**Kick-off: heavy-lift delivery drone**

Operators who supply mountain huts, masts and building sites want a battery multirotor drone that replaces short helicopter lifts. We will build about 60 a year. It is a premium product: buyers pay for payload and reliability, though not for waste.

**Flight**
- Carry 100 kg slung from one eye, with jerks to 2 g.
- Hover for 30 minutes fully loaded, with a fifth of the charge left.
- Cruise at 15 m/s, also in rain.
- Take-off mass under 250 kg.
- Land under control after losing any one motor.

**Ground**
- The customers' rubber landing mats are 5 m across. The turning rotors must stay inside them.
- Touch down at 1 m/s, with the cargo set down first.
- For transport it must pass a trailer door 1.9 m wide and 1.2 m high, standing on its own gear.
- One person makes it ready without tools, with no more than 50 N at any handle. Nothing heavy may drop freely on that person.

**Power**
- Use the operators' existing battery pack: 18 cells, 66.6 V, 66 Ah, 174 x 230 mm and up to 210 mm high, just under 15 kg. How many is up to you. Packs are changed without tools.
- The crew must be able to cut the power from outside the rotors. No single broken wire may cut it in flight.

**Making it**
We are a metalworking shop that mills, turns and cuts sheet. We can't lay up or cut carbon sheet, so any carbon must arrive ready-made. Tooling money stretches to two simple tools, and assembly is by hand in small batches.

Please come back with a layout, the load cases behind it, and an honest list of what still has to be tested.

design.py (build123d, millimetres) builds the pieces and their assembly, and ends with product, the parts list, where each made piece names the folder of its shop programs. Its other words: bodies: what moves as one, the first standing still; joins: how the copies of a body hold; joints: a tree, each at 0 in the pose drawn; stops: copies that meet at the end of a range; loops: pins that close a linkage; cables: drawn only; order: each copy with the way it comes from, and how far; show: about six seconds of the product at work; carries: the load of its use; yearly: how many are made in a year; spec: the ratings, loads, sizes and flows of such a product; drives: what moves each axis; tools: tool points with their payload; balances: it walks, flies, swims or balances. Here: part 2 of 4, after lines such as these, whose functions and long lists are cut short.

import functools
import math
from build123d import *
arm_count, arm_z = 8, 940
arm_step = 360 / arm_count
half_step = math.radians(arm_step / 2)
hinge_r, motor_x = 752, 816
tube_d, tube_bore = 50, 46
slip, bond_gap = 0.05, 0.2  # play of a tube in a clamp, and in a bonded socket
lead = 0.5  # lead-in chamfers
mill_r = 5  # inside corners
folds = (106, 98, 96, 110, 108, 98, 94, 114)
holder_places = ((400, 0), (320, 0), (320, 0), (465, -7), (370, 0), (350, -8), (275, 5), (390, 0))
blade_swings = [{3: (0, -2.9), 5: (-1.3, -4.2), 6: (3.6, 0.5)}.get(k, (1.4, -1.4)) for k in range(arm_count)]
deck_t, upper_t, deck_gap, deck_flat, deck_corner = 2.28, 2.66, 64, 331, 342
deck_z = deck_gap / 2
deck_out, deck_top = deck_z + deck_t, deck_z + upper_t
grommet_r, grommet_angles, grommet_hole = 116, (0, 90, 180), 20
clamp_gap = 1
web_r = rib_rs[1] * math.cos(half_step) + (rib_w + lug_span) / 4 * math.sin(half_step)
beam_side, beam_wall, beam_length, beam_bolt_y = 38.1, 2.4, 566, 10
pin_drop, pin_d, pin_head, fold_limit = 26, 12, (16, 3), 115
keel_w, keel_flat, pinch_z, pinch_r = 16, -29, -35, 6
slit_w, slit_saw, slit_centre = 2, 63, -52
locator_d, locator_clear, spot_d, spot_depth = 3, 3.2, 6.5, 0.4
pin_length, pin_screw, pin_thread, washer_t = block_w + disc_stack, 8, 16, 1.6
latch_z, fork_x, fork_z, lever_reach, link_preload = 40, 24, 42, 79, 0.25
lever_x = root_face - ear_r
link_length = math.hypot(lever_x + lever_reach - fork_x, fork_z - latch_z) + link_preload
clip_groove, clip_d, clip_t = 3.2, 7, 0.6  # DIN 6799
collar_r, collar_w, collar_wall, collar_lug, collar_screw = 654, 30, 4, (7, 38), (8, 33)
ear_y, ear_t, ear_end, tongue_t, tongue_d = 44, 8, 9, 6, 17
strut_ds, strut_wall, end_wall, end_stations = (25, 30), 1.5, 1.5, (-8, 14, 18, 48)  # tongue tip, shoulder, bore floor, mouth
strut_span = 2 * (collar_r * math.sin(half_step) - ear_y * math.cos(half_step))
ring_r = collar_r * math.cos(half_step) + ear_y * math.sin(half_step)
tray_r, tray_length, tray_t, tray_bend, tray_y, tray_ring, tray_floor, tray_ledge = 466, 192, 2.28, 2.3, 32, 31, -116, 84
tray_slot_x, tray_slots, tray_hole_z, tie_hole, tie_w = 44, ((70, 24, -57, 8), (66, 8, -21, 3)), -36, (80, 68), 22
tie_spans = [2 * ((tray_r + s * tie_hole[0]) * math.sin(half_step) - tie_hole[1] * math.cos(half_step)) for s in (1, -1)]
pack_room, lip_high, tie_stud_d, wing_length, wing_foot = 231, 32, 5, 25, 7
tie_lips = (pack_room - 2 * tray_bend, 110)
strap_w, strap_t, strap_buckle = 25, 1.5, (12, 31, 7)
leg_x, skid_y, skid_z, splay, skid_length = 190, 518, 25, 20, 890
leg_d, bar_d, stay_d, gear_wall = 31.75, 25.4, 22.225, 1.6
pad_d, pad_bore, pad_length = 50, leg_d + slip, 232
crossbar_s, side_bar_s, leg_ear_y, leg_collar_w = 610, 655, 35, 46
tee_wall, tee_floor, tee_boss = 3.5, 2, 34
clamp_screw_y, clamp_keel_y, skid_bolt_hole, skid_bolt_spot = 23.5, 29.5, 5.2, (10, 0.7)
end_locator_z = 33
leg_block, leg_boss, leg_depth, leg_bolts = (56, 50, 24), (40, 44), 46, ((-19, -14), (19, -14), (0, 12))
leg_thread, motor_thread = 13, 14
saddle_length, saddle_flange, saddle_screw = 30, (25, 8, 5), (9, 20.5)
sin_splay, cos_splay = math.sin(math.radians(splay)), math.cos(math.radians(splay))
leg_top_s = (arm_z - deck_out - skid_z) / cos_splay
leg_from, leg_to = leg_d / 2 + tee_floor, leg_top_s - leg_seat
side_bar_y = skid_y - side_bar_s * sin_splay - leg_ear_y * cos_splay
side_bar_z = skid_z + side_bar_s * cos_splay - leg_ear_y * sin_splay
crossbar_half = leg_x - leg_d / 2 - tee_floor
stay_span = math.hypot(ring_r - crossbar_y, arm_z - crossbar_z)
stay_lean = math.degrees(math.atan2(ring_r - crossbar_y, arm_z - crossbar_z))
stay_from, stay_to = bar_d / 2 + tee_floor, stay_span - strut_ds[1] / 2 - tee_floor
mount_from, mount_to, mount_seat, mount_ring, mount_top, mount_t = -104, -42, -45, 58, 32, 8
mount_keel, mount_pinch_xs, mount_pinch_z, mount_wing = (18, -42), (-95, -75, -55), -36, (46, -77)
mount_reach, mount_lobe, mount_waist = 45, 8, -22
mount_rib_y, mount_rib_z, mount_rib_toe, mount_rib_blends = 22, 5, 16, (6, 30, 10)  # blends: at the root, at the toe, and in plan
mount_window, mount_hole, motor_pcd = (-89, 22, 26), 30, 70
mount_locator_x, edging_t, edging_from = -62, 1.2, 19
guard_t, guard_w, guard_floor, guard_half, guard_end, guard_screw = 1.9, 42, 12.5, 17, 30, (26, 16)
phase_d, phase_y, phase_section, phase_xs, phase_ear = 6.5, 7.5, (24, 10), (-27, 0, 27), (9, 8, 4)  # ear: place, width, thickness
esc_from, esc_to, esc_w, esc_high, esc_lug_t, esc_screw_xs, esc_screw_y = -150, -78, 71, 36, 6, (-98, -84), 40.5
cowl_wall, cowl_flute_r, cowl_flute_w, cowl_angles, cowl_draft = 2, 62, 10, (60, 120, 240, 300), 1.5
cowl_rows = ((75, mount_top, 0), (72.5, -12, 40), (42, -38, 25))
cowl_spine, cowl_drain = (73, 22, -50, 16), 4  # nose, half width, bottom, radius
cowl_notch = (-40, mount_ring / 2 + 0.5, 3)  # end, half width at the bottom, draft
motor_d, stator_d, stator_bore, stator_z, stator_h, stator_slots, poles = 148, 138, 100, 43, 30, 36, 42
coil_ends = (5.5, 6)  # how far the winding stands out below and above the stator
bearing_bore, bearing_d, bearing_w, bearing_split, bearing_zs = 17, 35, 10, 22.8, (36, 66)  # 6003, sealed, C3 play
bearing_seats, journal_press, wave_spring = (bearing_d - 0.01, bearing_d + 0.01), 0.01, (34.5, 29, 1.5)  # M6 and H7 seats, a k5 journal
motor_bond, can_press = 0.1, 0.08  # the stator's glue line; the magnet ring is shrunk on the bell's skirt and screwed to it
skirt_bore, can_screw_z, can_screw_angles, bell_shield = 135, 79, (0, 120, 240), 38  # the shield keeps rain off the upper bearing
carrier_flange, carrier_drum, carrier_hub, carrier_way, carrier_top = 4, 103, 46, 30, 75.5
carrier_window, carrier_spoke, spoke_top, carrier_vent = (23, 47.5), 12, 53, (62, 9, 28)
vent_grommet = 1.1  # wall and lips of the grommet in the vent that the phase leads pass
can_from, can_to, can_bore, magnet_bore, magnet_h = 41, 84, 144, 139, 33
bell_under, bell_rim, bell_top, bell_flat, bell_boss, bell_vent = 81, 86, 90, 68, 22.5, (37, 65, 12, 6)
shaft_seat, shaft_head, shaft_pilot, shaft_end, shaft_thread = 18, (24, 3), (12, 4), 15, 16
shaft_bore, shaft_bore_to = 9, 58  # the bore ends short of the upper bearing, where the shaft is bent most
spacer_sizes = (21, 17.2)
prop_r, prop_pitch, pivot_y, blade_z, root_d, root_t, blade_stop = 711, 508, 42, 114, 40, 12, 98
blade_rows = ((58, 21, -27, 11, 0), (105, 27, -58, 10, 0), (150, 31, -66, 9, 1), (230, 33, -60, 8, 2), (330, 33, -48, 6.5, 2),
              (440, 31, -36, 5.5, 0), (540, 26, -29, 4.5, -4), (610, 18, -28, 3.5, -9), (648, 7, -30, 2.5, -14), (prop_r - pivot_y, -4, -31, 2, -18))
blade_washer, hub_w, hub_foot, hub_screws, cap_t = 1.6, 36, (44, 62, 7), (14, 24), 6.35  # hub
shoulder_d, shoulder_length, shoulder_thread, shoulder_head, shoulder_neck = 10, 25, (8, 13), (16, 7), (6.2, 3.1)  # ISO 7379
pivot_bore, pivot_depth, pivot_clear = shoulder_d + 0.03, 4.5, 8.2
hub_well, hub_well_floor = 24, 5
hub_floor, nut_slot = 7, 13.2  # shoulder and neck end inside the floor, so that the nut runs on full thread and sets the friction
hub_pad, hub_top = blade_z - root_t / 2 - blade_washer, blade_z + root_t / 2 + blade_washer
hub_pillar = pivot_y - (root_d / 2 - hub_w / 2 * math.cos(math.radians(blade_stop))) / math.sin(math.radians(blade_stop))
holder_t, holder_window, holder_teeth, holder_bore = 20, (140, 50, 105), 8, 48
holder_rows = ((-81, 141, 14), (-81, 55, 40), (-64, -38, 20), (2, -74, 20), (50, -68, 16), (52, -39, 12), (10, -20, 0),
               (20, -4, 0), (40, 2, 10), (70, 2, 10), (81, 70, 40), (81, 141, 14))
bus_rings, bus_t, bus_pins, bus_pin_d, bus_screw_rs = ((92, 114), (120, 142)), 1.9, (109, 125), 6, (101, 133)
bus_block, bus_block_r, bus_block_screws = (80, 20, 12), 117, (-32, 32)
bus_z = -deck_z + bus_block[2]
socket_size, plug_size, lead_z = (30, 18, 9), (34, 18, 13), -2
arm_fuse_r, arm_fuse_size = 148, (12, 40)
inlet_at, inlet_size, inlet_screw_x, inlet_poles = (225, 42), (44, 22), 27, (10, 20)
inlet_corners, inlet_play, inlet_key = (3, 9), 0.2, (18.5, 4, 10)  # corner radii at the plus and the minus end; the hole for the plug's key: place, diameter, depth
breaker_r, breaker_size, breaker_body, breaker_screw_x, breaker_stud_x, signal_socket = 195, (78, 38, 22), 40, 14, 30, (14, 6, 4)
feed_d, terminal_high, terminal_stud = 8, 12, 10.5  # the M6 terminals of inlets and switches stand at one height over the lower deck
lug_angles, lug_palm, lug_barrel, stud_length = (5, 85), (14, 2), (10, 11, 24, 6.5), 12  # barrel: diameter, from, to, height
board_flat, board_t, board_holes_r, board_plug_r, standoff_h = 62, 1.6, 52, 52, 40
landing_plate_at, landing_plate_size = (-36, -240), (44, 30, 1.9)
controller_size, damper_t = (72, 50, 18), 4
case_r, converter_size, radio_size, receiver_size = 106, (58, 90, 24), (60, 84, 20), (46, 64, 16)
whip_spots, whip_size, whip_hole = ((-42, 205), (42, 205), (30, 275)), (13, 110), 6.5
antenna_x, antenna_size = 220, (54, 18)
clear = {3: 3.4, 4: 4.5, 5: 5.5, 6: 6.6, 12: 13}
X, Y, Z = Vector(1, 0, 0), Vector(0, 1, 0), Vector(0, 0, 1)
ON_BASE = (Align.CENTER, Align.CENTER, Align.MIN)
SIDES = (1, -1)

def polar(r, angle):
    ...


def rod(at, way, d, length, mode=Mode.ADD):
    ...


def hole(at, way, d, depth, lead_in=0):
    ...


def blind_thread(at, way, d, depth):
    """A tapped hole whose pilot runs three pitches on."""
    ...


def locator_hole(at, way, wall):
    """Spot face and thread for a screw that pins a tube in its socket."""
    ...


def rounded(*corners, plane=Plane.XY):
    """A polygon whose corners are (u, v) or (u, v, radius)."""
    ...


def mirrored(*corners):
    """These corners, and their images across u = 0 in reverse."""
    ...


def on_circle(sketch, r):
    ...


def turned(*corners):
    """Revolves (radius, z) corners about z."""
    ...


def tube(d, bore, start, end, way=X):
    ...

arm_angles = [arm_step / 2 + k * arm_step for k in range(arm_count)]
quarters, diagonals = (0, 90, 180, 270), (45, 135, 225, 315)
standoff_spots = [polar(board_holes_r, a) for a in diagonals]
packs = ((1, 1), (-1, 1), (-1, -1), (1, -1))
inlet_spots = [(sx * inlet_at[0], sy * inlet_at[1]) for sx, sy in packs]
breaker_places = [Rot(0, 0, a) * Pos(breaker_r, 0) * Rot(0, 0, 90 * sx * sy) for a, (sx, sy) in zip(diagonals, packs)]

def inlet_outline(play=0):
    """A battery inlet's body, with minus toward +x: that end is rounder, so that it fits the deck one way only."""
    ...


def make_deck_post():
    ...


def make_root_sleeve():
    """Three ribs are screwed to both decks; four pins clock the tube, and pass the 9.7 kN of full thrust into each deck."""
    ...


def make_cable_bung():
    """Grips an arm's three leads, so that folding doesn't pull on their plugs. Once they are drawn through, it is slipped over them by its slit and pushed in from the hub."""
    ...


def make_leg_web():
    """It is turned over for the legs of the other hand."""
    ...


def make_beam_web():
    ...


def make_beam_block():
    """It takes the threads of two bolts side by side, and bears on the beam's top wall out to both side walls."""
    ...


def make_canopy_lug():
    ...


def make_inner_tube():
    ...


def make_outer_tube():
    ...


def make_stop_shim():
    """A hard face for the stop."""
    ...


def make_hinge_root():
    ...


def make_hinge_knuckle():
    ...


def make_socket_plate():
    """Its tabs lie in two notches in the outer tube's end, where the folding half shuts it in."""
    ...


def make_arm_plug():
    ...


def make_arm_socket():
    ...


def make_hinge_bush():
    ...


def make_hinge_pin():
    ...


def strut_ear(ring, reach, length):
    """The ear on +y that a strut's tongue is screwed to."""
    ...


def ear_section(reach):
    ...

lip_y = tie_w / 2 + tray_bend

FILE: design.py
def make_tray_tie(which=0):
    """It joins the two sides of a tray, and its lip rises between them as the pack's end stop; the outer tie's lip folds round the pack's corners."""
    with BuildPart() as tie:
        extrude(rounded((0, 0), (0, tray_t), (-lip_y, tray_t, tray_bend), (-lip_y, lip_high), (-lip_y - tray_t, lip_high), (-lip_y - tray_t, 0, tray_bend + tray_t),
                        plane=Plane.YZ), tie_lips[which] / 2, both=True)
        if which:
            fillet(tie.edges().filter_by(Axis.Y).group_by(Axis.Z)[-1], 6)
        else:
            side, tip = pack_room / 2, wing_length - lip_y
            wings = mirrored((side + tray_t, -lip_y - tray_t, tray_bend + tray_t), (side + tray_t, tip), (side, tip), (side, -lip_y, tray_bend))
            extrude(rounded(*wings, plane=Plane.XY.offset(wing_foot)), lip_high - wing_foot, dir=Z)
            fillet(tie.edges().filter_by(Axis.X).group_by(Axis.Y)[-1], 6)
        with BuildSketch():
            SlotCenterToCenter(tie_spans[which], tie_w)
            with GridLocations(tie_spans[which], 0, 2, 1):
                Circle(clear[5] / 2, mode=Mode.SUBTRACT)
        extrude(amount=tray_t)
    return tie.part


def make_short_tray_tie():
    return make_tray_tie(1)


def strap_eye(round_arm):
    """A strap's end, across its arm: from the tail, through the tray's slot, round the arm or the bar between two slots, and back along the tail."""
    gap = strap_t / 2 + 0.1
    face, back, slot, floor = tray_y + tray_t + gap, tray_y - gap, tray_slots[1][2], tray_floor + tray_t + gap
    if round_arm:
        return [(tray_y + 16, tray_ring - 1.9), (face + 5, tray_ring - 0.8), (face + 1, tray_ring - 4), (face, tray_ring - 9),
                (face, slot + 5), (face, slot + 1), (face - 1.5, slot - 1), (back - 1, slot - 2),
                *(polar(tube_d / 2 + gap + 0.2, a) for a in range(285, 119, -15)), (tray_y - 22, tray_ring + 0.5), (tray_y + 2, tray_ring + 2), (tray_y + 22, tray_ring - 1)]
    top, under = slot - tray_slots[1][1] / 2 + gap, tray_slots[0][2] + tray_slots[0][1] / 2 - gap
    return [(face, under - 35), (face, under - 2), (face - 1.5, under), (back, under), (back - 1.5, under + 2), (back - 1.5, top - 2), (back, top), (face, top),
            (face + 2 * gap, top - 3), (face + 2 * gap, floor + 14), (face + 6, floor + 4), (face + 16, floor), (tray_ledge, floor)]


def make_strap(start_r, end_r, sag, round_arm):
    """Webbing across one tray, whose middle lies on +x. One end is a sewn eye; the other comes back through a cam buckle, which draws it tight over the pack.
    Round the arms, its tail lies on under the span, and lets out the 125 mm that the way over the highest pack takes."""
    eye = strap_eye(round_arm)
    ends = [[(Rot(0, 0, -s * arm_step / 2) * Pos(r, s * y, z)).position for y, z in eye] for s, r in zip(SIDES, (start_r, end_r))]
    a, b = ends[0][-1], ends[1][-1]
    span = [a + (b - a) * (k / 8) - Z * sag * math.sin(math.pi * k / 8) ** 2 for k in range(1, 8)]
    path = ends[0] + span + ends[1][::-1]
    turns = [-arm_step / 2] * len(eye) + [arm_step * (k / 8 - 0.5) for k in range(1, 8)] + [arm_step / 2] * len(eye)
    sections, ups = [], []
    for k, (p, turn) in enumerate(zip(path, turns)):
        across = Vector(*polar(1, turn))
        behind, ahead = path[max(k - 1, 0)], path[min(k + 1, len(path) - 1)]
        along = (ahead - p).normalized() + (p - behind).normalized() if 0 < k < len(path) - 1 else ahead - behind
        up = along.cross(across).normalized()
        sections.append(Face(Wire.make_polygon([p + across * (i * strap_w / 2) + up * (j * strap_t / 2) for i, j in ((1, 1), (-1, 1), (-1, -1), (1, -1))])))
        ups.append(up * math.copysign(1, up.Z))
    last, ply = len(eye) + len(span) - 1, strap_t + 0.3
    if round_arm:
        sections += [Pos(ups[k] * -ply) * sections[k] for k in range(last, len(eye) - 1, -1)]
        buckle = Plane((span[-1] + b) / 2 - ups[last] * ply / 2, x_dir=b - span[-1], z_dir=(b - span[-1]).cross(Vector(*polar(1, turns[last]))))
    else:
        buckle = Plane((path[-1] + path[-2]) / 2 - Z * 8 + Vector(*polar((strap_buckle[2] - strap_t) / 2, arm_step / 2 - 90)), x_dir=Z, z_dir=(*polar(1, arm_step / 2 - 90), 0))
    with BuildPart() as strap:
        loft(sections, ruled=True)
        with Locations(buckle):
            Box(*strap_buckle)
    return strap.part


# Landing gear

def tee_sizes(through, branch):
    """Ring radius, length along the ring, boss diameter and height of its mouth."""
    boss = branch + 2 * tee_wall
    ring = max(through / 2 + tee_wall, boss / 2 + 1)
    return ring, boss + 10, boss, through / 2 + tee_floor + tee_boss


def tee_locator_z(through):
    return through / 2 + tee_floor + tee_boss / 2


def clamp_keel(section, side):
    """Adds the keel of a clamp round a leg to its section, on that side of y."""
    add(rounded((0, -keel_w / 2), (side * clamp_keel_y, -keel_w / 2, 2), (side * clamp_keel_y, keel_w / 2, 2), (0, keel_w / 2)))
    fillet([v for v in section.vertices() if abs(abs(v.Y) - keel_w / 2) < 1e-4 and leg_d / 2 < side * v.X < clamp_screw_y], mill_r)


def clamp_slit(length, side, head):
    """Bore, slit and pinch screw of that clamp; the screw's head lies on the side head of z."""
    hole(X * -length / 2, X, leg_d + slip, length, lead)
    with Locations(Y * side * clamp_keel_y):
        Box(length, 2 * clamp_keel_y, slit_w, mode=Mode.SUBTRACT)
    at = Y * side * clamp_screw_y
    hole(at + Z * head * keel_w / 2, Z * head, 9.5, keel_w)
    hole(at, Z * head, clear[5], keel_w)
    hole(at, Z * -head, 5, keel_w)


def make_tee(through, branch, clamped=False, bolted=False):
    """Both tubes are bonded and pinned, unless the ring is clamped or the branch bolted, so that a leg can be changed."""
    ring, length, boss, mouth = tee_sizes(through, branch)
    z = tee_locator_z(through)
    with BuildPart() as tee:
        with BuildSketch(Plane.YZ) as section:
            Circle(ring)
            shoulder = ((ring, ring - 4, 2), (boss / 2 + 1.5, ring)) if clamped else ((ring, ring - 8, 6), (boss / 2, ring))
            add(rounded(*mirrored((ring, 0), *shoulder)))
            if clamped:
                clamp_keel(section, 1)
        extrude(amount=length / 2, both=True)
        rod((0, 0, 0), Z, boss, mouth)
        hole(Z * mouth, -Z, branch + (slip if bolted else bond_gap), tee_boss, lead)
        if clamped:
            clamp_slit(length, 1, -1)
        else:
            hole(X * -length / 2, X, through + bond_gap, length, lead)
            locator_hole(Y * ring, -Y, ring - through / 2)
        if bolted:
            hole((0, -boss, z), Y, skid_bolt_hole, 2 * boss)
            for s in SIDES:
                hole((0, s * boss / 2, z), Y * -s, *skid_bolt_spot)
        else:
            locator_hole((0, boss / 2, z), -Y, tee_wall)
    return tee.part


def make_skid_tee():
    return make_tee(leg_d, leg_d, bolted=True)


def make_leg_tee():
    return make_tee(leg_d, bar_d, clamped=True)


def make_stay_tee():
    return make_tee(bar_d, stay_d)


def make_leg_collar():
    ring = leg_d / 2 + tee_wall
    with BuildPart() as collar:
        with BuildSketch() as section:
            Circle(ring)
            add(ear_section(leg_ear_y))
            fillet([v for v in on_circle(section, ring) if v.X > 1 and v.Y < -1], mill_r)
            clamp_keel(section, -1)
        extrude(Plane.YZ * section.sketch, leg_collar_w / 2, both=True)
        strut_ear(ring, leg_ear_y, leg_collar_w)
        clamp_slit(leg_collar_w, -1, 1)
    return collar.part


def make_leg_socket():
    """Origin where the leg's axis meets the deck; z runs up the leg."""
    (long, wide, high), (boss, drop) = leg_block, leg_boss
    deck = Plane((0, 0, 0), x_dir=X, z_dir=(0, -sin_splay, cos_splay))
    with BuildPart() as socket:
        with BuildSketch(Plane.XY.offset(-high)):
            RectangleRounded(long, wide, 8)
        extrude(amount=2 * high)
        split(bisect_by=deck, keep=Keep.BOTTOM)
        rod(Z * -high, -Z, boss, drop)
        hole(Z * -(high + drop), Z, leg_d + bond_gap, leg_depth, lead)
        for x, y in leg_bolts:
            blind_thread(deck.from_local_coords((x, y)), -deck.z_dir, 6, leg_thread)
        locator_hole((0, boss / 2, -high - drop / 2), -Y, (boss - leg_d) / 2)
    return socket.part


leg_holes = (tee_locator_z(leg_d), leg_top_s - leg_block[2] - leg_boss[1] / 2)
crossbar_hole_x = leg_x - tee_locator_z(leg_d)
stay_holes = (tee_locator_z(bar_d), stay_span - tee_locator_z(strut_ds[1]))


def make_leg():
    with BuildPart() as leg:
        tube(leg_d, leg_d - 2 * gear_wall, leg_from, leg_to, Z)
        hole((0, -leg_d, leg_holes[0]), Y, skid_bolt_hole, 2 * leg_d)
        hole(Z * leg_holes[1], Y, locator_clear, leg_d)
    return leg.part


def make_skid():
    with BuildPart() as skid:
        tube(leg_d, leg_d - 2 * gear_wall, -skid_length / 2, skid_length / 2)
        for s in SIDES:
            hole(X * s * leg_x, Y, locator_clear, leg_d)
    return skid.part


def make_crossbar():
    with BuildPart() as bar:
        tube(bar_d, bar_d - 2 * gear_wall, -crossbar_half, crossbar_half)
        for s in SIDES:
            hole(X * s * crossbar_hole_x, Y, locator_clear, bar_d)
        hole((0, 0, 0), (0, *polar(1, splay + stay_lean)), locator_clear, bar_d)
    return bar.part


def make_stay():
    with BuildPart() as stay:
        tube(stay_d, stay_d - 2 * gear_wall, stay_from, stay_to, Z)
        for s in stay_holes:
            hole(Z * s, Y, locator_clear, stay_d)
    return stay.part


def make_skid_pad():
    with BuildPart() as pad:
        tube(pad_d, pad_bore, 0, pad_length)
    return pad.part


def make_stay_saddle():
    d, boss, (wide, high, _) = strut_ds[1], stay_d + 2 * tee_wall, saddle_flange
    with BuildPart() as saddle:
        extrude(rounded(*mirrored((wide, clamp_gap / 2), (wide, high, 2), (boss / 2 + 1, d / 2 + 4)), plane=Plane.YZ), saddle_length / 2, both=True)
        rod(Z * high, Z, boss, d / 2 + tee_floor + tee_boss - high)
        hole(X * -saddle_length, X, d, 2 * saddle_length)
        hole(Z * (d / 2 + tee_floor + tee_boss), -Z, stay_d + bond_gap, tee_boss, lead)
        with GridLocations(2 * saddle_screw[0], 2 * saddle_screw[1], 2, 2):
            Cylinder(2, 2 * d, mode=Mode.SUBTRACT)
        locator_hole((0, -boss / 2, tee_locator_z(d)), Y, tee_wall)
    return saddle.part


def make_stay_cap():
    d, (wide, _, t) = strut_ds[1], saddle_flange
    with BuildPart() as cap:
        with BuildSketch() as section:
            Circle(d / 2 + 2.5)
            RectangleRounded(2 * wide, 2 * t, 1.5)
            fillet([v for v in on_circle(section, d / 2 + 2.5) if v.Y > 1], mill_r)
            Circle(d / 2, mode=Mode.SUBTRACT)
            with Locations((0, clamp_gap / 2)):
                Rectangle(100, 100, align=(Align.CENTER, Align.MAX), mode=Mode.SUBTRACT)
        extrude(Plane.YZ * section.sketch, saddle_length / 2, both=True)
        for x in SIDES:
            for y in SIDES:
                hole((x * saddle_screw[0], y * saddle_screw[1], t), Z, 7.8, d)
                hole((x * saddle_screw[0], y * saddle_screw[1], 0), Z, clear[4], d)
        hole((0, 0, 0), Z, locator_clear, d)
    return cap.part


# Propulsion

motor_bolt_spots = [polar(motor_pcd / 2, a) for a in quarters]
guard_screw_spots = [(s * guard_screw[0], s * guard_screw[1]) for s in SIDES]
phase_screw_spots = [(-s * phase_ear[0], s * guard_screw[1]) for s in SIDES]
cowl_screw_spots = [polar(cowl_flute_r, a) for a in cowl_angles]
esc_screw_spots = [(x, s * esc_screw_y) for x in esc_screw_xs for s in SIDES]
hub_screw_spots = [(i * hub_screws[1], j * hub_screws[0]) for i in SIDES for j in SIDES]


def make_motor_mount():
    ring, under, (keel, foot), (wing, wing_end) = mount_ring / 2, mount_top - mount_t, mount_keel, mount_wing
    with BuildPart() as wings:
        extrude(rounded(*mirrored((ring, 10), (ring, under, 7), (wing, under), (wing, mount_top)), plane=Plane.YZ.offset(mount_from)), 40, dir=X)
        plan = mirrored((60, mount_from), (60, wing_end), (ring, wing_end, 7), (ring, wing_end + 10))
        extrude(rounded(*((x, y, *r) for y, x, *r in plan)), mount_top, dir=Z, mode=Mode.INTERSECT)
    root, toe, inside = mount_rib_blends
    back, tip = mount_to - 1, mount_rib_toe + 6
    with BuildPart() as rib:
        side = ((back, 0), (mount_to, 0), (mount_to, mount_rib_z, root), (mount_rib_toe, under, toe), (tip, under), (tip, under + 1), (back, under + 1))
        extrude(rounded(*side, plane=Plane.XZ), ring, dir=Y)
        plan = ((back, 0), (mount_to, 0), (mount_to, mount_rib_y, inside), (tip, mount_rib_y), (tip, ring), (back, ring))
        extrude(rounded(*plan), mount_top, dir=Z, mode=Mode.INTERSECT)
        mirror(about=Plane.XZ)
    with BuildPart() as mount:
        with BuildSketch(Plane.YZ.offset(mount_from)) as section:
            Circle(ring)
            add(rounded(*mirrored((keel / 2, foot, 2), (keel / 2, 0))))
            Rectangle(2 * ring, mount_top, align=(Align.CENTER, Align.MIN))
            fillet([v for v in on_circle(section, ring) if v.Y < -1], 7)
        extrude(amount=mount_to - mount_from)
        plate = mirrored((ring, mount_to), (ring, mount_waist, 15), (mount_reach, -mount_lobe, 8), (mount_reach, mount_lobe, 8), (mount_lobe, mount_reach, 8))
        extrude(rounded(*((x, y, *r) for y, x, *r in plate), plane=Plane.XY.offset(under)), mount_t, dir=Z)
        add(wings.part)
        add(rib.part)
        hole(X * mount_from, X, tube_d, mount_seat - mount_from, lead)
        hole(X * mount_from, X, tube_bore, mount_to + inside - mount_from)
        with Locations(((mount_from + mount_to) / 2, 0, foot)):
            Box(mount_to - mount_from, slit_w, -foot, align=ON_BASE, mode=Mode.SUBTRACT)
        with BuildSketch():
            with Locations((mount_window[0], 0)):
                RectangleRounded(*mount_window[1:], mill_r)
        extrude(amount=mount_top, mode=Mode.SUBTRACT)
        hole(Z * under, Z, mount_hole, mount_t)
        for x, y in motor_bolt_spots:
            hole((x, y, under), Z, clear[5], mount_t)
        for x, y in esc_screw_spots:
            hole((x, y, mount_top), -Z, 4, mount_t + 2)
        for x, y in guard_screw_spots:
            hole((x, y, under), Z, 3, mount_t)
        for x in mount_pinch_xs:
            hole((x, keel / 2, mount_pinch_z), Y, 9.5, keel)
            hole((x, 0, mount_pinch_z), Y, clear[5], keel)
            hole((x, 0, mount_pinch_z), -Y, 5, keel)
        for s in SIDES:
            locator_hole((mount_locator_x, s * ring, 0), -Y * s, ring - tube_d / 2)
    return mount.part


def make_window_edging():
    with BuildPart() as edging:
        with BuildSketch(Plane.XY.offset(edging_from)):
            with Locations((mount_window[0], 0)):
                RectangleRounded(*mount_window[1:], mill_r)
                RectangleRounded(*(side - 2 * edging_t for side in mount_window[1:]), mill_r - edging_t, mode=Mode.SUBTRACT)
        extrude(amount=mount_top - edging_from)
    return edging.part


def make_shaft_guard():
    under, floor, wall, outer = mount_top - mount_t, guard_floor - guard_t, guard_half + guard_t, 2 * guard_t
    section = mirrored((guard_half, guard_floor, guard_t), (guard_half, under, outer), (guard_end, under), (guard_end, under - guard_t),
                       (wall, under - guard_t, guard_t), (wall, floor, outer))
    with BuildPart() as guard:
        extrude(rounded(*section, plane=Plane.XZ), guard_w / 2, both=True)
        for x, y in guard_screw_spots:
            hole((x, y, under), -Z, clear[3], guard_t)
        for x, y in phase_screw_spots:
            hole((x, y, floor), Z, 3, guard_t)
    return guard.part


def make_phase_connector(start, end, pins):
    """One half of it: pins is 1 for the motor's plug and -1 for the controller's socket. The leads' crimped contacts are clipped in once the leads are threaded."""
    (wide, high), (x, y) = phase_section, phase_screw_spots[pins > 0]
    with BuildPart() as half:
        extrude(rounded(*mirrored((wide / 2, -high / 2, 4), (wide / 2, high / 2, 1)), plane=Plane.YZ.offset(start)), end - start, dir=X)
        with BuildSketch(Plane.XY.offset(high / 2)):
            with Locations((x, y / 2)):
                SlotCenterToCenter(abs(y), phase_ear[1], rotation=90)
            with Locations((x, y)):
                Circle(clear[3] / 2, mode=Mode.SUBTRACT)
        extrude(amount=-phase_ear[2])
        for y in (-phase_y, 0, phase_y):
            rod((phase_xs[1], y, 0), -X, 5.5, 10, Mode.ADD if pins > 0 else Mode.SUBTRACT)
    return half.part


def make_vent_grommet():
    (_, wide, long), t = carrier_vent, vent_grommet
    with BuildPart() as grommet:
        for z, high, grown in ((-t, t, 2 * t), (0, carrier_flange, 0), (carrier_flange, t, 2 * t)):
            with BuildSketch(Plane.XY.offset(z)):
                SlotOverall(long + grown, wide + grown, rotation=90)
                SlotOverall(long - 2 * t, wide - 2 * t, rotation=90, mode=Mode.SUBTRACT)
            extrude(amount=high)
    return grommet.part


def cowl_profile(rows, inset):
    """Half of the section through rows, drawn in by inset and cut off at the rim."""
    with BuildSketch() as profile:
        add(rounded(*mirrored(tuple(2 * a - b for a, b in zip(*rows[:2]))[:2], *rows[1:])))
        if inset:
            offset(amount=-inset, kind=Kind.INTERSECTION)
        with Locations((0, rows[0][1])):
            Rectangle(100, 200, align=(Align.MIN, Align.MAX), mode=Mode.INTERSECT)
    return profile.sketch


@functools.cache
def cowl_body(inset):
    """The cowl as a solid: a bowl with a spine along the arm, fluted for its four screws; with an inset, the room inside it."""
    nose, half, bottom, r = cowl_spine
    with BuildPart() as spine:
        revolve(Plane.XZ * cowl_profile(((nose, 20, 0), (nose - 2, bottom - 2, r)), inset), Axis.Z)
        side = cowl_profile(((half + 3, 20, 0), (half, bottom, r)), inset)
        extrude(Plane.YZ.offset(cowl_notch[0] - 5) * (side + mirror(side, Plane.YZ, mode=Mode.PRIVATE)), 2 * nose, dir=X, mode=Mode.INTERSECT)
    with BuildPart() as body:
        revolve(Plane.XZ * cowl_profile(cowl_rows, inset), Axis.Z)
        add(spine.part)
        with BuildSketch(Plane.XY.offset(mount_top - cowl_wall + inset)):
            with Locations(*(Rot(0, 0, a) * Pos(cowl_flute_r + 15, 0) for a in cowl_angles)):
                SlotCenterToCenter(30, cowl_flute_w + 2 * inset)
        extrude(amount=-95, taper=-cowl_draft, mode=Mode.SUBTRACT)
        rims = [e for e in body.edges(Select.NEW) if e.bounding_box().min.Z < mount_top - 2 * cowl_wall]
        fillet(rims, 1.5 * cowl_wall - inset)
    return body.part


def cowl_gate():
    """The opening for the mount's clamp."""
    end, half, draft = cowl_notch
    return rounded(*mirrored((half - 10 * math.tan(math.radians(draft)), -60), (half + 92 * math.tan(math.radians(draft)), 42)), plane=Plane.YZ.offset(end))


def make_motor_cowl():
    skin, room = cowl_body(0), cowl_body(cowl_wall)
    with BuildPart() as cowl:
        add(skin)
        add(room, mode=Mode.SUBTRACT)
        extrude(cowl_gate(), 50, dir=-X, mode=Mode.SUBTRACT)
        for x, y in cowl_screw_spots:
            hole((x, y, mount_top), -Z, clear[4], cowl_wall)
        hole(Z * cowl_spine[2], Z, cowl_drain, cowl_wall)
    return cowl.part


def make_speed_controller():
    long, middle = esc_to - esc_from, (esc_from + esc_to) / 2
    with BuildPart() as esc:
        with BuildSketch(Plane.XY.offset(mount_top)):
            with Locations((middle, 0)):
                RectangleRounded(long, esc_w, 5)
        extrude(amount=esc_high)
        with BuildSketch(Plane.XY.offset(mount_top + esc_high)):
            with Locations((middle + 12, 0)):
                with GridLocations(7, 0, 6, 1):
                    Rectangle(4, esc_w)
        extrude(amount=-8, mode=Mode.SUBTRACT)
        with BuildSketch(Plane.XY.offset(mount_top)):
            with Locations((sum(esc_screw_xs) / 2, 0)):
                RectangleRounded(24, 90.5, 4)
            with Locations(*esc_screw_spots):
                Circle(clear[4] / 2, mode=Mode.SUBTRACT)
        extrude(amount=esc_lug_t)
        with Locations((esc_from + 8, 0, tube_d / 2)):
            Box(10, 30, mount_top - tube_d / 2, align=ON_BASE)
    return esc.part


def spoked_windows(inner, outer, spoke, count, turn):
    with BuildSketch() as windows:
        Circle(outer)
        Circle(inner, mode=Mode.SUBTRACT)
        with PolarLocations((inner + outer) / 2, count, turn):
            Rectangle(outer, spoke, mode=Mode.SUBTRACT)
        fillet(windows.vertices().filter_by(lambda v: abs(v.Y) > 1e-4), mill_r)
    return windows.sketch


def carrier_profile():
    rim, loose, seat, flange = bearing_seats[0] / 2, bearing_seats[1] / 2, (stator_bore - motor_bond) / 2, mount_top + carrier_flange
    lower, upper, top = bearing_zs[0] + bearing_w, bearing_zs[1] - wave_spring[2], stator_z + stator_h
    return [(rim + lead, mount_top), (motor_d / 2, mount_top), (motor_d / 2, flange), (carrier_drum / 2, flange), (carrier_drum / 2, stator_z),
            (seat, stator_z), (seat, top - lead), (seat - lead, top), (carrier_hub / 2, top), (carrier_hub / 2, carrier_top),
            (loose + lead, carrier_top), (loose, carrier_top - lead), (loose, upper), (carrier_way / 2, upper), (carrier_way / 2, lower), (rim, lower), (rim, mount_top + lead)]


def make_stator_carrier():
    with BuildPart() as carrier:
        turned(*carrier_profile())
        extrude(spoked_windows(*carrier_window, carrier_spoke, 4, quarters[0]), 100, dir=Z, mode=Mode.SUBTRACT)
        with BuildSketch(Plane.XY.offset(spoke_top)):
            Circle(carrier_window[1])
            Circle(carrier_window[0], mode=Mode.SUBTRACT)
        extrude(amount=carrier_top - spoke_top, mode=Mode.SUBTRACT)
        with BuildSketch():
            for a in (0, 30, 90, 150, 210, 270, 330):
                with Locations(Rot(0, 0, a) * Pos(carrier_vent[0], 0)):
                    SlotOverall(carrier_vent[2], carrier_vent[1], rotation=90)
        extrude(amount=mount_top + carrier_flange, mode=Mode.SUBTRACT)
        for x, y in motor_bolt_spots:
            blind_thread((x, y, mount_top), Z, 5, motor_thread)
        for x, y in cowl_screw_spots:
            hole((x, y, mount_top), Z, 4, carrier_flange)
    return carrier.part


def stator_teeth():
    with BuildSketch(Plane.XY.offset(stator_z)) as teeth:
        with PolarLocations(stator_d / 2 - 8, stator_slots):
            Rectangle(15.8, 5)
    return teeth.sketch


def make_stator_core():
    with BuildPart() as core:
        tube(stator_bore + 10, stator_bore, stator_z, stator_z + stator_h, Z)
        extrude(stator_teeth(), stator_h)
    return core.part


def make_stator_winding():
    inner, outer, low, high = stator_bore / 2 + 5, stator_d / 2 - 3, stator_z - coil_ends[0], stator_z + stator_h + coil_ends[1]
    with BuildPart() as winding:
        turned((inner, low, 3), (outer, low, 3), (outer, high, 3), (inner, high, 3))
        extrude(stator_teeth(), stator_h, mode=Mode.SUBTRACT)
    return winding.part


def make_magnet_ring():
    with BuildPart() as ring:
        tube(motor_d, can_bore, can_from, can_to, Z)
        with BuildSketch(Plane.XY.offset(can_from + 1)):
            with PolarLocations(magnet_bore / 2, poles):
                Rectangle(3, 8.5, align=(Align.MIN, Align.CENTER))
        extrude(amount=magnet_h)
        for a in can_screw_angles:
            hole(Z * can_screw_z, (*polar(1, a), 0), locator_clear, motor_d)
    return ring.part


def bell_profile():
    bore, spigot, foot, floor = shaft_seat / 2, (can_bore + can_press) / 2, bearing_zs[1] + bearing_w, bell_top - shaft_head[1]
    return [(bore, foot), (bell_boss / 2, foot), (bell_boss / 2, foot + lead), (bell_shield / 2, foot + lead), (bell_shield / 2, bell_under),
            (skirt_bore / 2, bell_under), (skirt_bore / 2, foot), (spigot - lead, foot), (spigot, foot + lead), (spigot, can_to),
            (motor_d / 2, can_to), (motor_d / 2, bell_rim), (bell_flat / 2, bell_top), (shaft_head[0] / 2 + 0.2, bell_top),
            (shaft_head[0] / 2 + 0.2, floor), (bore + lead, floor), (bore, floor - lead)]


def make_rotor_bell():
    with BuildPart() as bell:
        turned(*bell_profile())
        extrude(spoked_windows(*bell_vent, 0), 100, dir=Z, mode=Mode.SUBTRACT)
        for x, y in hub_screw_spots:
            hole((x, y, bell_top), -Z, 5, bell_top - bell_under)
        for a in can_screw_angles:
            hole((*polar(motor_d / 2, a), can_screw_z), (*polar(-1, a), 0), 3, motor_d / 2 - bell_vent[1])
    return bell.part


def shaft_profile():
    crest, journal, seat, head, pilot = shaft_thread / 2, (bearing_bore + journal_press) / 2, shaft_seat / 2 + 0.02, shaft_head[0] / 2, (shaft_pilot[0] - slip) / 2
    low, step, floor, top = bearing_zs[0], bearing_zs[1] + bearing_w + 0.5, bell_top - shaft_head[1], bell_top + shaft_pilot[1]
    return [(0, shaft_end), (crest - 1, shaft_end), (crest, shaft_end + 1), (crest, low - 2.5), (crest - 1.1, low - 2.5), (crest - 1.1, low + lead),
            (journal - lead, low + lead), (journal, low + 2 * lead), (journal, step), (seat, step + 1.5), (seat, floor), (head, floor), (head, bell_top - 0.2),
            (pilot, bell_top - 0.2), (pilot, top - lead), (pilot - lead, top), (0, top)]


def make_rotor_shaft():
    with BuildPart() as shaft:
        turned(*shaft_profile())
        hole(Z * shaft_end, Z, shaft_bore, shaft_bore_to - shaft_end)
    return shaft.part


def make_bearing_spacer():
    with BuildPart() as spacer:
        tube(*spacer_sizes, bearing_zs[0] + bearing_w, bearing_zs[1], Z)
    return spacer.part


retainer_d = bearing_d - 0.1


def make_bearing_retainer():
    with BuildPart() as retainer:
        tube(retainer_d, carrier_way, mount_top, bearing_zs[0], Z)
    return retainer.part


def make_wave_spring():
    with BuildPart() as spring:
        tube(*wave_spring[:2], bearing_zs[1] - wave_spring[2], bearing_zs[1], Z)
    return spring.part


def make_bearing_ring(d, bore):
    with BuildPart() as ring:
        tube(d, bore, 0, bearing_w, Z)
    return ring.part


def make_propeller_hub():
    long, wide, high = hub_foot
    with BuildPart() as hub:
        with BuildSketch(Plane.XY.offset(bell_top)) as foot:
            SlotCenterToCenter(2 * pivot_y, hub_w, rotation=90)
            RectangleRounded(wide, long, 7)
            fillet([v for v in foot.vertices() if abs(abs(v.X) - hub_w / 2) + abs(abs(v.Y) - long / 2) < 1e-4], mill_r)
        extrude(amount=high)
        with BuildSketch(Plane.XY.offset(bell_top)):
            SlotCenterToCenter(2 * pivot_y, hub_w, rotation=90)
        extrude(amount=hub_pad - bell_top)
        with Locations((0, 0, hub_pad)):
            Box(hub_w, 2 * hub_pillar, hub_top - hub_pad, align=ON_BASE)
        hole(Z * bell_top, Z, shaft_pilot[0], hub_top, lead)
        hole(Z * (bell_top + hub_well_floor), Z, hub_well, hub_top)
        for s in SIDES:
            hole((0, s * pivot_y, hub_pad), -Z, pivot_bore, pivot_depth)
            hole((0, s * pivot_y, hub_pad), -Z, pivot_clear, hub_floor)
        with BuildSketch(Plane.XY.offset(bell_top)):
            with GridLocations(0, 2 * pivot_y + 22, 1, 2):
                SlotCenterToCenter(30, nut_slot, rotation=90)
        extrude(amount=hub_pad - hub_floor - bell_top, mode=Mode.SUBTRACT)
        for x, y in hub_screw_spots:
            hole((x, y, bell_top), Z, clear[5], high)
    return hub.part


def make_propeller_cap():
    with BuildPart() as cap:
        with BuildSketch():
            SlotCenterToCenter(2 * pivot_y, hub_w, rotation=90)
            with GridLocations(0, 2 * pivot_y, 1, 2):
                Circle(pivot_bore / 2, mode=Mode.SUBTRACT)
            with GridLocations(0, 20, 1, 3):
                SlotOverall(22, 12, mode=Mode.SUBTRACT)
        extrude(amount=cap_t)
    return cap.part


def make_blade_washer():
    with BuildPart() as washer:
        tube(hub_w, shoulder_d + 0.4, 0, blade_washer, Z)
    return washer.part


def blade_section(x, nose, tail, thick, droop, slope, full=0.0):
    """An aerofoil across x that rises toward its nose; full = 1 gives the blunt neck at the root."""
    def face(sign):
        return [(x, y, droop + slope * y + sign * thick / 2 * (h + (b - h) * full)) for t, h, b in
                ((0, 0, 0), (0.04, 0.55, 0.8), (0.15, 0.9, 0.96), (0.35, 1, 0.98), (0.65, 0.72, 0.98), (0.92, 0.26, 0.9), (1, 0, 0)) for y in [nose + (tail - nose) * t]]
    return Face(Wire([Edge.make_spline(face(s), parameters=list(range(7))) for s in SIDES]))


def make_blade():
    neck = root_d / 2
    sections = [blade_section(x, neck - 0.2, 0.2 - neck, root_t - 1, 0, 0, 1) for x in (22, 32)]
    sections += [blade_section(x, *row, min(prop_pitch / (2 * math.pi * (x + pivot_y)), x / 260)) for x, *row in blade_rows]
    with BuildPart() as blade:
        loft(sections)
        with BuildSketch():
            Circle(neck)
            Rectangle(26, root_d, align=(Align.MIN, Align.CENTER))
            Circle(pivot_bore / 2, mode=Mode.SUBTRACT)
        extrude(amount=root_t / 2, both=True)
    return blade.part


def make_hanging_blade():
    return mirror(make_blade(), Plane.XY)


def make_blade_holder():
    with BuildPart() as holder:
        with BuildSketch():
            add(rounded(*holder_rows))
            Circle(holder_bore / 2, mode=Mode.SUBTRACT)
            with PolarLocations(holder_bore / 2, holder_teeth, 20, 270):
                Circle(4, mode=Mode.SUBTRACT)
            with Locations((0, holder_window[2])):
                RectangleRounded(*holder_window[:2], 5, mode=Mode.SUBTRACT)
        extrude(amount=holder_t)
    return holder.part


# Supply and avionics

def lug_places(which):
    """Where the four packs' leads are bolted to a ring."""
    x, y = polar(1, lug_angles[which])
    return [Rot(0, 0, math.degrees(math.atan2(sy * y, sx * x))) * Pos(sum(bus_rings[which]) / 2, 0) for sx, sy in packs]


def make_bus_ring(which):
    """Tinned copper under an insulating epoxy coat, which is masked only under lugs and sockets."""
    with BuildPart() as ring:
        with BuildSketch():
            Circle(bus_rings[which][1])
            Circle(bus_rings[which][0], mode=Mode.SUBTRACT)
            with Locations(*(polar(bus_pins[which], a) for a in arm_angles)):
                Circle((bus_pin_d + 0.4) / 2, mode=Mode.SUBTRACT)
            with Locations(*lug_places(which)):
                Circle(3, mode=Mode.SUBTRACT)
            with Locations(*(polar(bus_screw_rs[which], a) for a in diagonals)):
                Circle(clear[4] / 2, mode=Mode.SUBTRACT)
        extrude(amount=bus_t)
    return ring.part


def make_minus_ring():
    return make_bus_ring(0)


def make_plus_ring():
    return make_bus_ring(1)


bus_block_holes = (*bus_block_screws, *(r - bus_block_r for r in bus_screw_rs))


def make_bus_insulator():
    with BuildPart() as block:
        with BuildSketch():
            RectangleRounded(*bus_block[:2], 4)
            with Locations(*((x, 0) for x in bus_block_holes)):
                Circle(2, mode=Mode.SUBTRACT)
        extrude(amount=bus_block[2])
    return block.part

def make_bus_socket():
    with BuildPart() as socket:
        extrude(rounded(*mirrored((socket_size[0] / 2, -socket_size[1] / 2, 1), (socket_size[0] / 2, socket_size[1] / 2, 5))), socket_size[2], dir=Z)
        for r in bus_pins:
            rod((r - bus_block_r, 0, 0), -Z, bus_pin_d, 4)
            hole((r - bus_block_r, 0, socket_size[2]), -Z, bus_pin_d, 7)
    return socket.part


def make_bus_plug():
    with BuildPart() as plug:
        extrude(rounded(*mirrored((plug_size[0] / 2, -plug_size[1] / 2, 1), (plug_size[0] / 2, plug_size[1] / 2, 2))), plug_size[2], dir=Z)
        for r in bus_pins:
            rod((r - bus_block_r, 0, 0), -Z, bus_pin_d, 6.5)
    return plug.part


inlet_high = deck_t + terminal_high


def make_battery_inlet():
    """Its two poles end in M6 studs on its back, and its data contacts in a small socket between them. The plug's key enters beside the minus pole."""
    with BuildPart() as inlet:
        with BuildSketch():
            RectangleRounded(2 * inlet_screw_x + 8, inlet_size[1] + 8, 5)
        extrude(amount=-6)
        extrude(inlet_outline(), inlet_high, dir=Z)
        hole((inlet_key[0], 0, -6), Z, *inlet_key[1:])
        for s in SIDES:
            hole((s * inlet_poles[1] / 2, 0, -6), Z, inlet_poles[0], 16)
            hole((0, s * 4, -6), Z, 2, 8)
            hole((s * inlet_screw_x, 0, 0), -Z, 3, 6)
            rod((s * inlet_poles[1] / 2, 0, inlet_high), Z, 6, terminal_stud)
        with Locations(Z * inlet_high):
            Box(4, 6, signal_socket[2], align=ON_BASE)
    return inlet.part


def make_cable_lug():
    (wide, t), (d, start, end, high) = lug_palm, lug_barrel
    with BuildPart() as lug:
        rod((0, 0, 0), Z, wide, t)
        extrude(rounded((0, 0), (start - 3, 0), (start + 1, high - 3), (start + 1, high), (start - 3, t), (0, t), plane=Plane.XZ), 3.5, both=True)
        rod((start, 0, high), X, d, end - start)
        hole((0, 0, 0), Z, 6.4, t)
    return lug.part


def make_pack_switch():
    """It lies in the plus lead, between two M6 studs; its control lead, the pack's data pair and its own minus lead plug in on top."""
    long, wide, high = breaker_size
    with BuildPart() as switch:
        add(make_case((long, wide, terminal_high)))
        add(make_case((breaker_body, wide, high)))
        with Locations(Z * high):
            with GridLocations(6, 0, 5, 1):
                Box(3, wide, 6, mode=Mode.SUBTRACT)
            Box(*signal_socket[:2], 2 * signal_socket[2])
        for s in SIDES:
            hole(X * s * breaker_screw_x, Z, 3, 7)
            rod((s * breaker_stud_x, 0, terminal_high), Z, 6, terminal_stud)
    return switch.part


def make_arm_fuse():
    with BuildPart() as fuse:
        rod((0, 0, 0), X, *arm_fuse_size)
        chamfer(fuse.edges().filter_by(GeomType.CIRCLE), 2)
    return fuse.part


def make_hub_board():
    with BuildPart() as board:
        with BuildSketch():
            RegularPolygon(board_flat, arm_count, major_radius=False)
            with Locations(*standoff_spots):
                Circle(1.6, mode=Mode.SUBTRACT)
        extrude(amount=board_t)
    return board.part


def make_standoff():
    with BuildPart() as standoff:
        with BuildSketch():
            RegularPolygon(2.75, 6, major_radius=False)
            Circle(1.5, mode=Mode.SUBTRACT)
        extrude(amount=standoff_h)
    return standoff.part


def make_arming_switch():
    with BuildPart() as switch:
        with Locations((0, 0, -deck_t)):
            Box(13, 12, 13 - deck_t, align=(Align.CENTER, Align.CENTER, Align.MAX))
        with Locations((0, 0, -13)):
            with GridLocations(0, 5, 1, 2):
                Box(10, 0.8, 5.1, align=(Align.CENTER, Align.CENTER, Align.MAX))
        rod(Z * -deck_t, Z, 6, 5 + deck_t)
        rod(Z * 5, Z, 3, 3)
        rod(Z * 8, Z, 4.8, 11)
    return switch.part


def make_landing_plate():
    """Its engraving allows landings only on the rubber mats, cleared of ice."""
    with BuildPart() as plate:
        with BuildSketch():
            RectangleRounded(*landing_plate_size[:2], 4)
        extrude(amount=landing_plate_size[2])
    return plate.part


def make_bus_lamp():
    with BuildPart() as lamp:
        turned((0, -14), (3, -14), (3, 0), (5, 0), (5, 6, 4), (0, 6))
    return lamp.part


def make_grommet():
    r = grommet_hole / 2
    with BuildPart() as grommet:
        neck, lip = r - 0.05, r + 1.5  # the lower lip is squeezed through the hole
        turned((r - 2, -2), (lip, -2), (lip, 0), (neck, 0), (neck, upper_t), (r + 2, upper_t), (r + 2, upper_t + 2), (r - 2, upper_t + 2))
    return grommet.part


def make_case(size, fan=0):
    with BuildPart() as case:
        with BuildSketch():
            RectangleRounded(*size[:2], 4)
        extrude(amount=size[2])
        chamfer(case.edges().group_by(Axis.Z)[-1], 1)
        if fan:
            hole(Z * size[2], -Z, fan, 6)
            rod(Z * (size[2] - 6), Z, fan / 3, 5)
            with Locations(Z * (size[2] - 6)):
                with PolarLocations(fan / 4, 7):
                    Box(fan / 2 - 2, 1.2, 4, align=ON_BASE)
    return case.part


def make_damping_pad():
    with BuildPart() as pad:
        with BuildSketch():
            RectangleRounded(*controller_size[:2], 4)
        extrude(amount=damper_t)
    return pad.part


def make_antenna():
    with BuildPart() as antenna:
        turned((0, 0), (antenna_size[0] / 2, 0), (antenna_size[0] / 2, antenna_size[1], 10), (0, antenna_size[1]))
    return antenna.part


def make_whip():
    """Its stud passes the deck, and takes a nut and the coaxial plug."""
    d, length = whip_size
    with BuildPart() as whip:
        turned((0, -10), (3, -10), (3, 0), (d / 2, 0), (d / 2, 25), (d / 2 - 2, length, 3), (0, length))
    return whip.part


# Standard parts

@functools.cache
def make_screw(standard, d, length):
    head, high, key = {"ISO4762": {3: (5.5, 3, 2.5), 4: (7, 4, 3), 5: (8.5, 5, 4), 6: (10, 6, 5)},
                       "ISO7380": {3: (5.7, 1.65, 2), 4: (7.6, 2.2, 2.5), 5: (9.5, 2.75, 3), 6: (10.5, 3.3, 4), 8: (14, 4.4, 5)}}[standard][d]
    crown = ((head / 2, 0.9 * high), (0.45 * head, high)) if standard == "ISO4762" else ((head / 2, 0.2 * high), (0.42 * head, 0.65 * high), (0.66 * key, high))
    with BuildPart() as screw:
        turned((0, -length), (d / 2, -length), (d / 2, 0), (head / 2, 0), *crown, (0, high))
        with BuildSketch(Plane.XY.offset(high)):
            RegularPolygon(key / 2, 6, major_radius=False)
        extrude(amount=-0.55 * high, mode=Mode.SUBTRACT)
    return screw.part


@functools.cache
def make_nut(d, thin=False):
    flats, high, collar = {5: (8, 2.5, 0), 6: (10, 3.2, 0)}[d] if thin else {5: (8, 4.7, 1.5), 6: (10, 5.2, 1.8), 8: (13, 6.8, 2.4), 16: (24, 14.8, 4.8)}[d]
    with BuildPart() as nut:
        with BuildSketch():
            RegularPolygon(flats / 2, 6, major_radius=False)
        extrude(amount=high)
        if collar:
            rod(Z * high, Z, 0.9 * flats, collar)
        hole((0, 0, 0), Z, d, high + collar)
    return nut.part


def make_pin_washer():
    with BuildPart() as washer:
        tube(16, 8.4, 0, washer_t, Z)
    return washer.part


def make_shoulder_screw():
    (head, high), (d, length), r = shoulder_head, shoulder_thread, (shoulder_d - 0.02) / 2
    neck, relief = shoulder_neck[0] / 2, -shoulder_length - shoulder_neck[1]
    with BuildPart() as bolt:
        turned((0, -shoulder_length - length), (d / 2, -shoulder_length - length), (d / 2, relief), (neck, relief), (neck, -shoulder_length), (r, -shoulder_length), (r, 0),
               (head / 2, 0), (head / 2, high - 1), (head / 2 - 1, high), (0, high))
        with BuildSketch(Plane.XY.offset(high)):
            RegularPolygon(2.5, 6, major_radius=False)
        extrude(amount=-4, mode=Mode.SUBTRACT)
    return bolt.part


def make_clip():
    with BuildPart() as clip:
        with BuildSketch():
            Circle(clip_d / 2)
            Circle(clip_groove / 2, mode=Mode.SUBTRACT)
            Rectangle(clip_d, 0.85 * clip_groove, align=(Align.MIN, Align.CENTER), mode=Mode.SUBTRACT)
        extrude(amount=clip_t)
    return clip.part


def make_dowel(d, length):
    with BuildPart() as dowel:
        rod((0, 0, 0), Z, d, length)
        chamfer(dowel.edges().filter_by(GeomType.CIRCLE), d / 10)
    return dowel.part


def make_stud(d):
    """A self-clinching stud, whose head lies flush in the sheet."""
    with BuildPart() as stud:
        rod((0, 0, 0), Z, d, stud_length)
    return stud.part


screws = {
    "Deck screw": ("ISO7380", 6, 12), "Post screw": ("ISO7380", 4, 10), "Hatch screw": ("ISO7380", 4, 12), "Leg bolt": ("ISO4762", 6, 80), "Beam bolt": ("ISO4762", 6, 90),
    "Canopy screw": ("ISO7380", 4, 12), "Pinch screw": ("ISO4762", 5, 16), "Arm locator": ("ISO7380", locator_d, 5), "Pin screw": ("ISO7380", pin_screw, 16),
    "Collar screw": ("ISO4762", 4, 14), "Strut screw": ("ISO7380", 6, 14), "Gear locator": ("ISO7380", locator_d, 6),
    "Saddle screw": ("ISO4762", 4, 14), "Mount screw": ("ISO4762", 5, 18), "Motor screw": ("ISO4762", 5, 20), "Controller screw": ("ISO4762", 4, 14),
    "Cowl screw": ("ISO4762", 4, 6), "Hub screw": ("ISO4762", 5, 16), "Insulator screw": ("ISO7380", 4, 12), "Ring screw": ("ISO7380", 4, 10),
    "Board screw": ("ISO7380", 3, 8), "Inlet screw": ("ISO7380", 3, 8), "Switch screw": ("ISO7380", 3, 8), "Catch screw": ("ISO7380", 3, 6), "Catch stud": ("ISO4762", 3, 6),
    "Mount locator": ("ISO7380", locator_d, 6), "Magnet ring screw": ("ISO7380", 3, 6), "Leg screw": ("ISO4762", 5, 16), "Skid bolt": ("ISO4762", 5, 45),
    "Guard screw": ("ISO7380", 3, 8), "Connector screw": ("ISO7380", 3, 6), "Socket screw": ("ISO7380", 3, 6),
}


def screw(name):
    return make_screw(*screws[name])


# Places

def spot(at, way, across=None):
    return Location(Plane(at, x_dir=across, z_dir=way))


def turn_at(x, z, down):
    return Pos(x, 0, z) * Rot(0, down, 0)


def latch_angles(fold):
    """Where lever and link point, in degrees up from level, for an arm that is folded so far."""
    fork = (turn_at(0, -pin_drop, fold) * Pos(fork_x, 0, fork_z + pin_drop)).position
    dx, dz = fork.X - lever_x, fork.Z - latch_z
    gap = math.hypot(dx, dz)
    lever = math.atan2(dz, dx) + math.acos((lever_reach**2 + gap**2 - link_length**2) / (2 * lever_reach * gap))
    link = math.atan2(lever_reach * math.sin(lever) - dz, lever_reach * math.cos(lever) - dx)
    return math.degrees(lever), math.degrees(link)


ARMS = range(arm_count)
hub = Pos(0, 0, arm_z)
inner = [hub * Rot(0, 0, a) for a in arm_angles]
hinge = [f * Pos(hinge_r, 0, 0) for f in inner]
outer = [f * turn_at(0, -pin_drop, fold) * Pos(0, 0, pin_drop) for f, fold in zip(hinge, folds)]
hanging = [k % 2 == 0 for k in ARMS]
rolled = [f * Rot(180 * down, 0, 0) for f, down in zip(outer, hanging)]
motor = [f * Pos(motor_x, 0, 0) for f in rolled]
lever = [f * turn_at(lever_x, latch_z, -latch_angles(fold)[0]) for f, fold in zip(hinge, folds)]
link = [f * turn_at(fork_x, fork_z, -latch_angles(fold)[1] - fold) for f, fold in zip(outer, folds)]
blades = [[f * Pos(0, s * pivot_y, blade_z) * Rot(0, 0, 180 + swing) for s, swing in zip(SIDES, swings)] for f, swings in zip(motor, blade_swings)]
holder = [f * Rot(roll, 0, 0) * spot(X * x, X, Y) for f, (x, roll) in zip(rolled, holder_places)]
collar = [f * Pos(collar_r, 0, 0) * Rot(0, 0, a) for f in inner for a in (0, 180)]
tray = [f * Pos(tray_r, 0, 0) * Rot(0, 0, 180 * (k % 2)) for k, f in enumerate(inner)]
tie_rs = [(tray_r + s * tie_hole[0]) * math.cos(half_step) + tie_hole[1] * math.sin(half_step) for s in SIDES]
ties = [[hub * Rot(0, 0, a) * Pos(r, 0, tray_floor - tray_t) * Rot(0, 0, 90 * s) for a in diagonals] for r, s in zip(tie_rs, SIDES)]
tie_studs = [f * Pos(s * span / 2, 0, 0) for frames, span in zip(ties, tie_spans) for f in frames for s in SIDES]

ring_side = {a: hub * Rot(0, 0, a) * Pos(ring_r, 0, 0) * Rot(0, 0, 90) for a in range(0, 360, 45)}
heavy_struts = [ring_side[a] for a in (270, 90)]
light_struts = [f for a, f in ring_side.items() if a not in (90, 270)]
side_bars = [spot((s * leg_x, 0, side_bar_z), X * s, Y) for s in SIDES]


def strut_ends(struts, span):
    return [f * spot(X * s * span / 2, X * -s, Y * -s) for f in struts for s in SIDES]


light_ends = strut_ends(light_struts, strut_span) + strut_ends(side_bars, 2 * side_bar_y)
heavy_ends = strut_ends(heavy_struts, strut_span)
strut_screws = [f * Pos(s * span / 2, 0, tongue_t / 2) for struts, span in ((light_struts, strut_span), (side_bars, 2 * side_bar_y), (heavy_struts, strut_span))
                for f in struts for s in SIDES]

gear = [Rot(0, 0, a) * Pos(0, -skid_y, skid_z) * Rot(-splay, 0, 0) for a in (0, 180)]
legs = [f * Pos(s * leg_x, 0, 0) for f in gear for s in SIDES]
leg_tees = [f * spot((s * leg_x, 0, crossbar_s), X * -s, Z * s) for f in gear for s in SIDES]
leg_collars = [f * spot((s * leg_x, 0, side_bar_s), X * s, Z * -s) for f in gear for s in SIDES]
leg_sockets = [f * Pos(0, 0, leg_top_s) for f in legs]
stays = [f * Pos(0, 0, crossbar_s) * Rot(splay + stay_lean, 0, 0) for f in gear]
saddles = [f * Pos(0, 0, stay_span) * Rot(180, 0, 0) for f in stays]
caps = [f * Pos(0, 0, stay_span) for f in stays]
pads = [f * Rot(0, 0, a) * Pos(skid_length / 2 + 4 - pad_length, 0, 0) for f in gear for a in (0, 180)]


skid_ring, _, skid_boss, _ = tee_sizes(leg_d, leg_d)
stay_ring, _, stay_boss, _ = tee_sizes(bar_d, stay_d)
locators = {
    "skid": [f * spot(Y * (skid_ring - spot_depth), Y) for f in legs],
    "crossbar": [f * spot((0, bar_d / 2 + tee_wall - spot_depth, tee_locator_z(leg_d)), Y) for f in leg_tees],
    "stay tee": [f * spot(Y * (stay_ring - spot_depth), Y) for f in stays],
    "stay": [f * spot((0, stay_boss / 2 - spot_depth, tee_locator_z(bar_d)), Y) for f in stays],
    "saddle": [f * spot((0, spot_depth - stay_boss / 2, tee_locator_z(strut_ds[1])), -Y) for f in saddles],
    "socket": [f * spot((0, leg_boss[0] / 2 - spot_depth, leg_holes[1]), Y) for f in legs],
    "strut": [f * spot((0, strut_ds[1] / 2 + end_wall, end_locator_z), Y) for f in heavy_ends],
}
gear_locators = [(kind, i) for kind, frames in locators.items() for i in range(len(frames))]
leg_screws = [f * spot((0, side * clamp_screw_y, -side * keel_w / 2), Z * -side) for frames, side in ((leg_tees, 1), (leg_collars, -1)) for f in frames]
skid_bolts, skid_nuts = ([f * spot((0, s * (skid_boss / 2 - skid_bolt_spot[1]), leg_holes[0]), Y * s) for f in legs] for s in SIDES)
bus_sockets = [hub * Rot(0, 0, a) * Pos(bus_block_r, 0, bus_z + bus_t) for a in arm_angles]
bus_studs = [hub * Pos(0, 0, bus_z + bus_t) * f for which in (0, 1) for f in lug_places(which)]
leg_webs = [hub * Rot(0, 0, a) * Pos(web_r, 0, 0) * Rot(180 * (sx != sy), 0, 0) for a, (sx, sy) in zip(diagonals, packs)]
beam_webs = [hub * Rot(0, 0, a) * Pos(web_r, 0, 0) for a in (0, 180)]
breakers = [hub * Pos(0, 0, -deck_z) * f for f in breaker_places]


def pack_lugs(i):
    """The lugs of one pack's three leads, in pairs: minus from the inlet to its ring, plus from the inlet to the switch, and on to its ring."""
    (sx, sy), (x, y) = packs[i], inlet_spots[i]
    minus, plus = ((hub * Pos(x + s * sx * inlet_poles[1] / 2, y, terminal_high - deck_z)).position for s in SIDES)
    into, out = ((breakers[i] * Pos(s * breaker_stud_x, 0, terminal_high)).position for s in (-1, 1))
    ends = ((minus, 225), (bus_studs[i].position, lug_angles[0]), (plus, 180), (into, 270), (out, 180), (bus_studs[len(packs) + i].position, 45))
    return [spot(at, Z, (sx * u, sy * v, 0)) for at, angle in ends for u, v in [polar(1, angle)]]


feed_lugs = [pack_lugs(i) for i in range(len(packs))]
lugs = [f for six in feed_lugs for f in six]
*converters, radio, receiver = (hub * Rot(0, 0, a) * Pos(case_r, 0, deck_top) for a in diagonals)
beam_z = -deck_out - beam_side / 2
swivel = hub * spot(Z * (beam_z - beam_side / 2), -Z, X)
# A strap's place on each arm, its sag, and whether it goes round the arms
strap_shapes = {"Front strap": (440, 404, 30, True), "Rear strap": (492, 495, 6, True), "Slack strap": (492, 492, 0, False)}
strap_trays = {"Front strap": (225,), "Rear strap": (135,), "Slack strap": (45, 315)}


def on_hub(spots, z, way=Z):
    return [hub * spot((*p, z), way, X) for p in spots]


if __name__ == "__main__":
    root_sleeve, cable_bung, deck_post, canopy_lug = make_root_sleeve(), make_cable_bung(), make_deck_post(), make_canopy_lug()
    leg_web, beam_web, beam_end_block, shaft_guard, lead_grommet = make_leg_web(), make_beam_web(), make_beam_block(), make_shaft_guard(), make_vent_grommet()
    socket_plate, arm_socket, arm_plug = make_socket_plate(), make_arm_socket(), make_arm_plug()
    inner_tube, outer_tube, hinge_root, hinge_knuckle = make_inner_tube(), make_outer_tube(), make_hinge_root(), make_hinge_knuckle()
    hinge_bush, hinge_pin, pin_washer, stop_shim = make_hinge_bush(), make_hinge_pin(), make_pin_washer(), make_stop_shim()
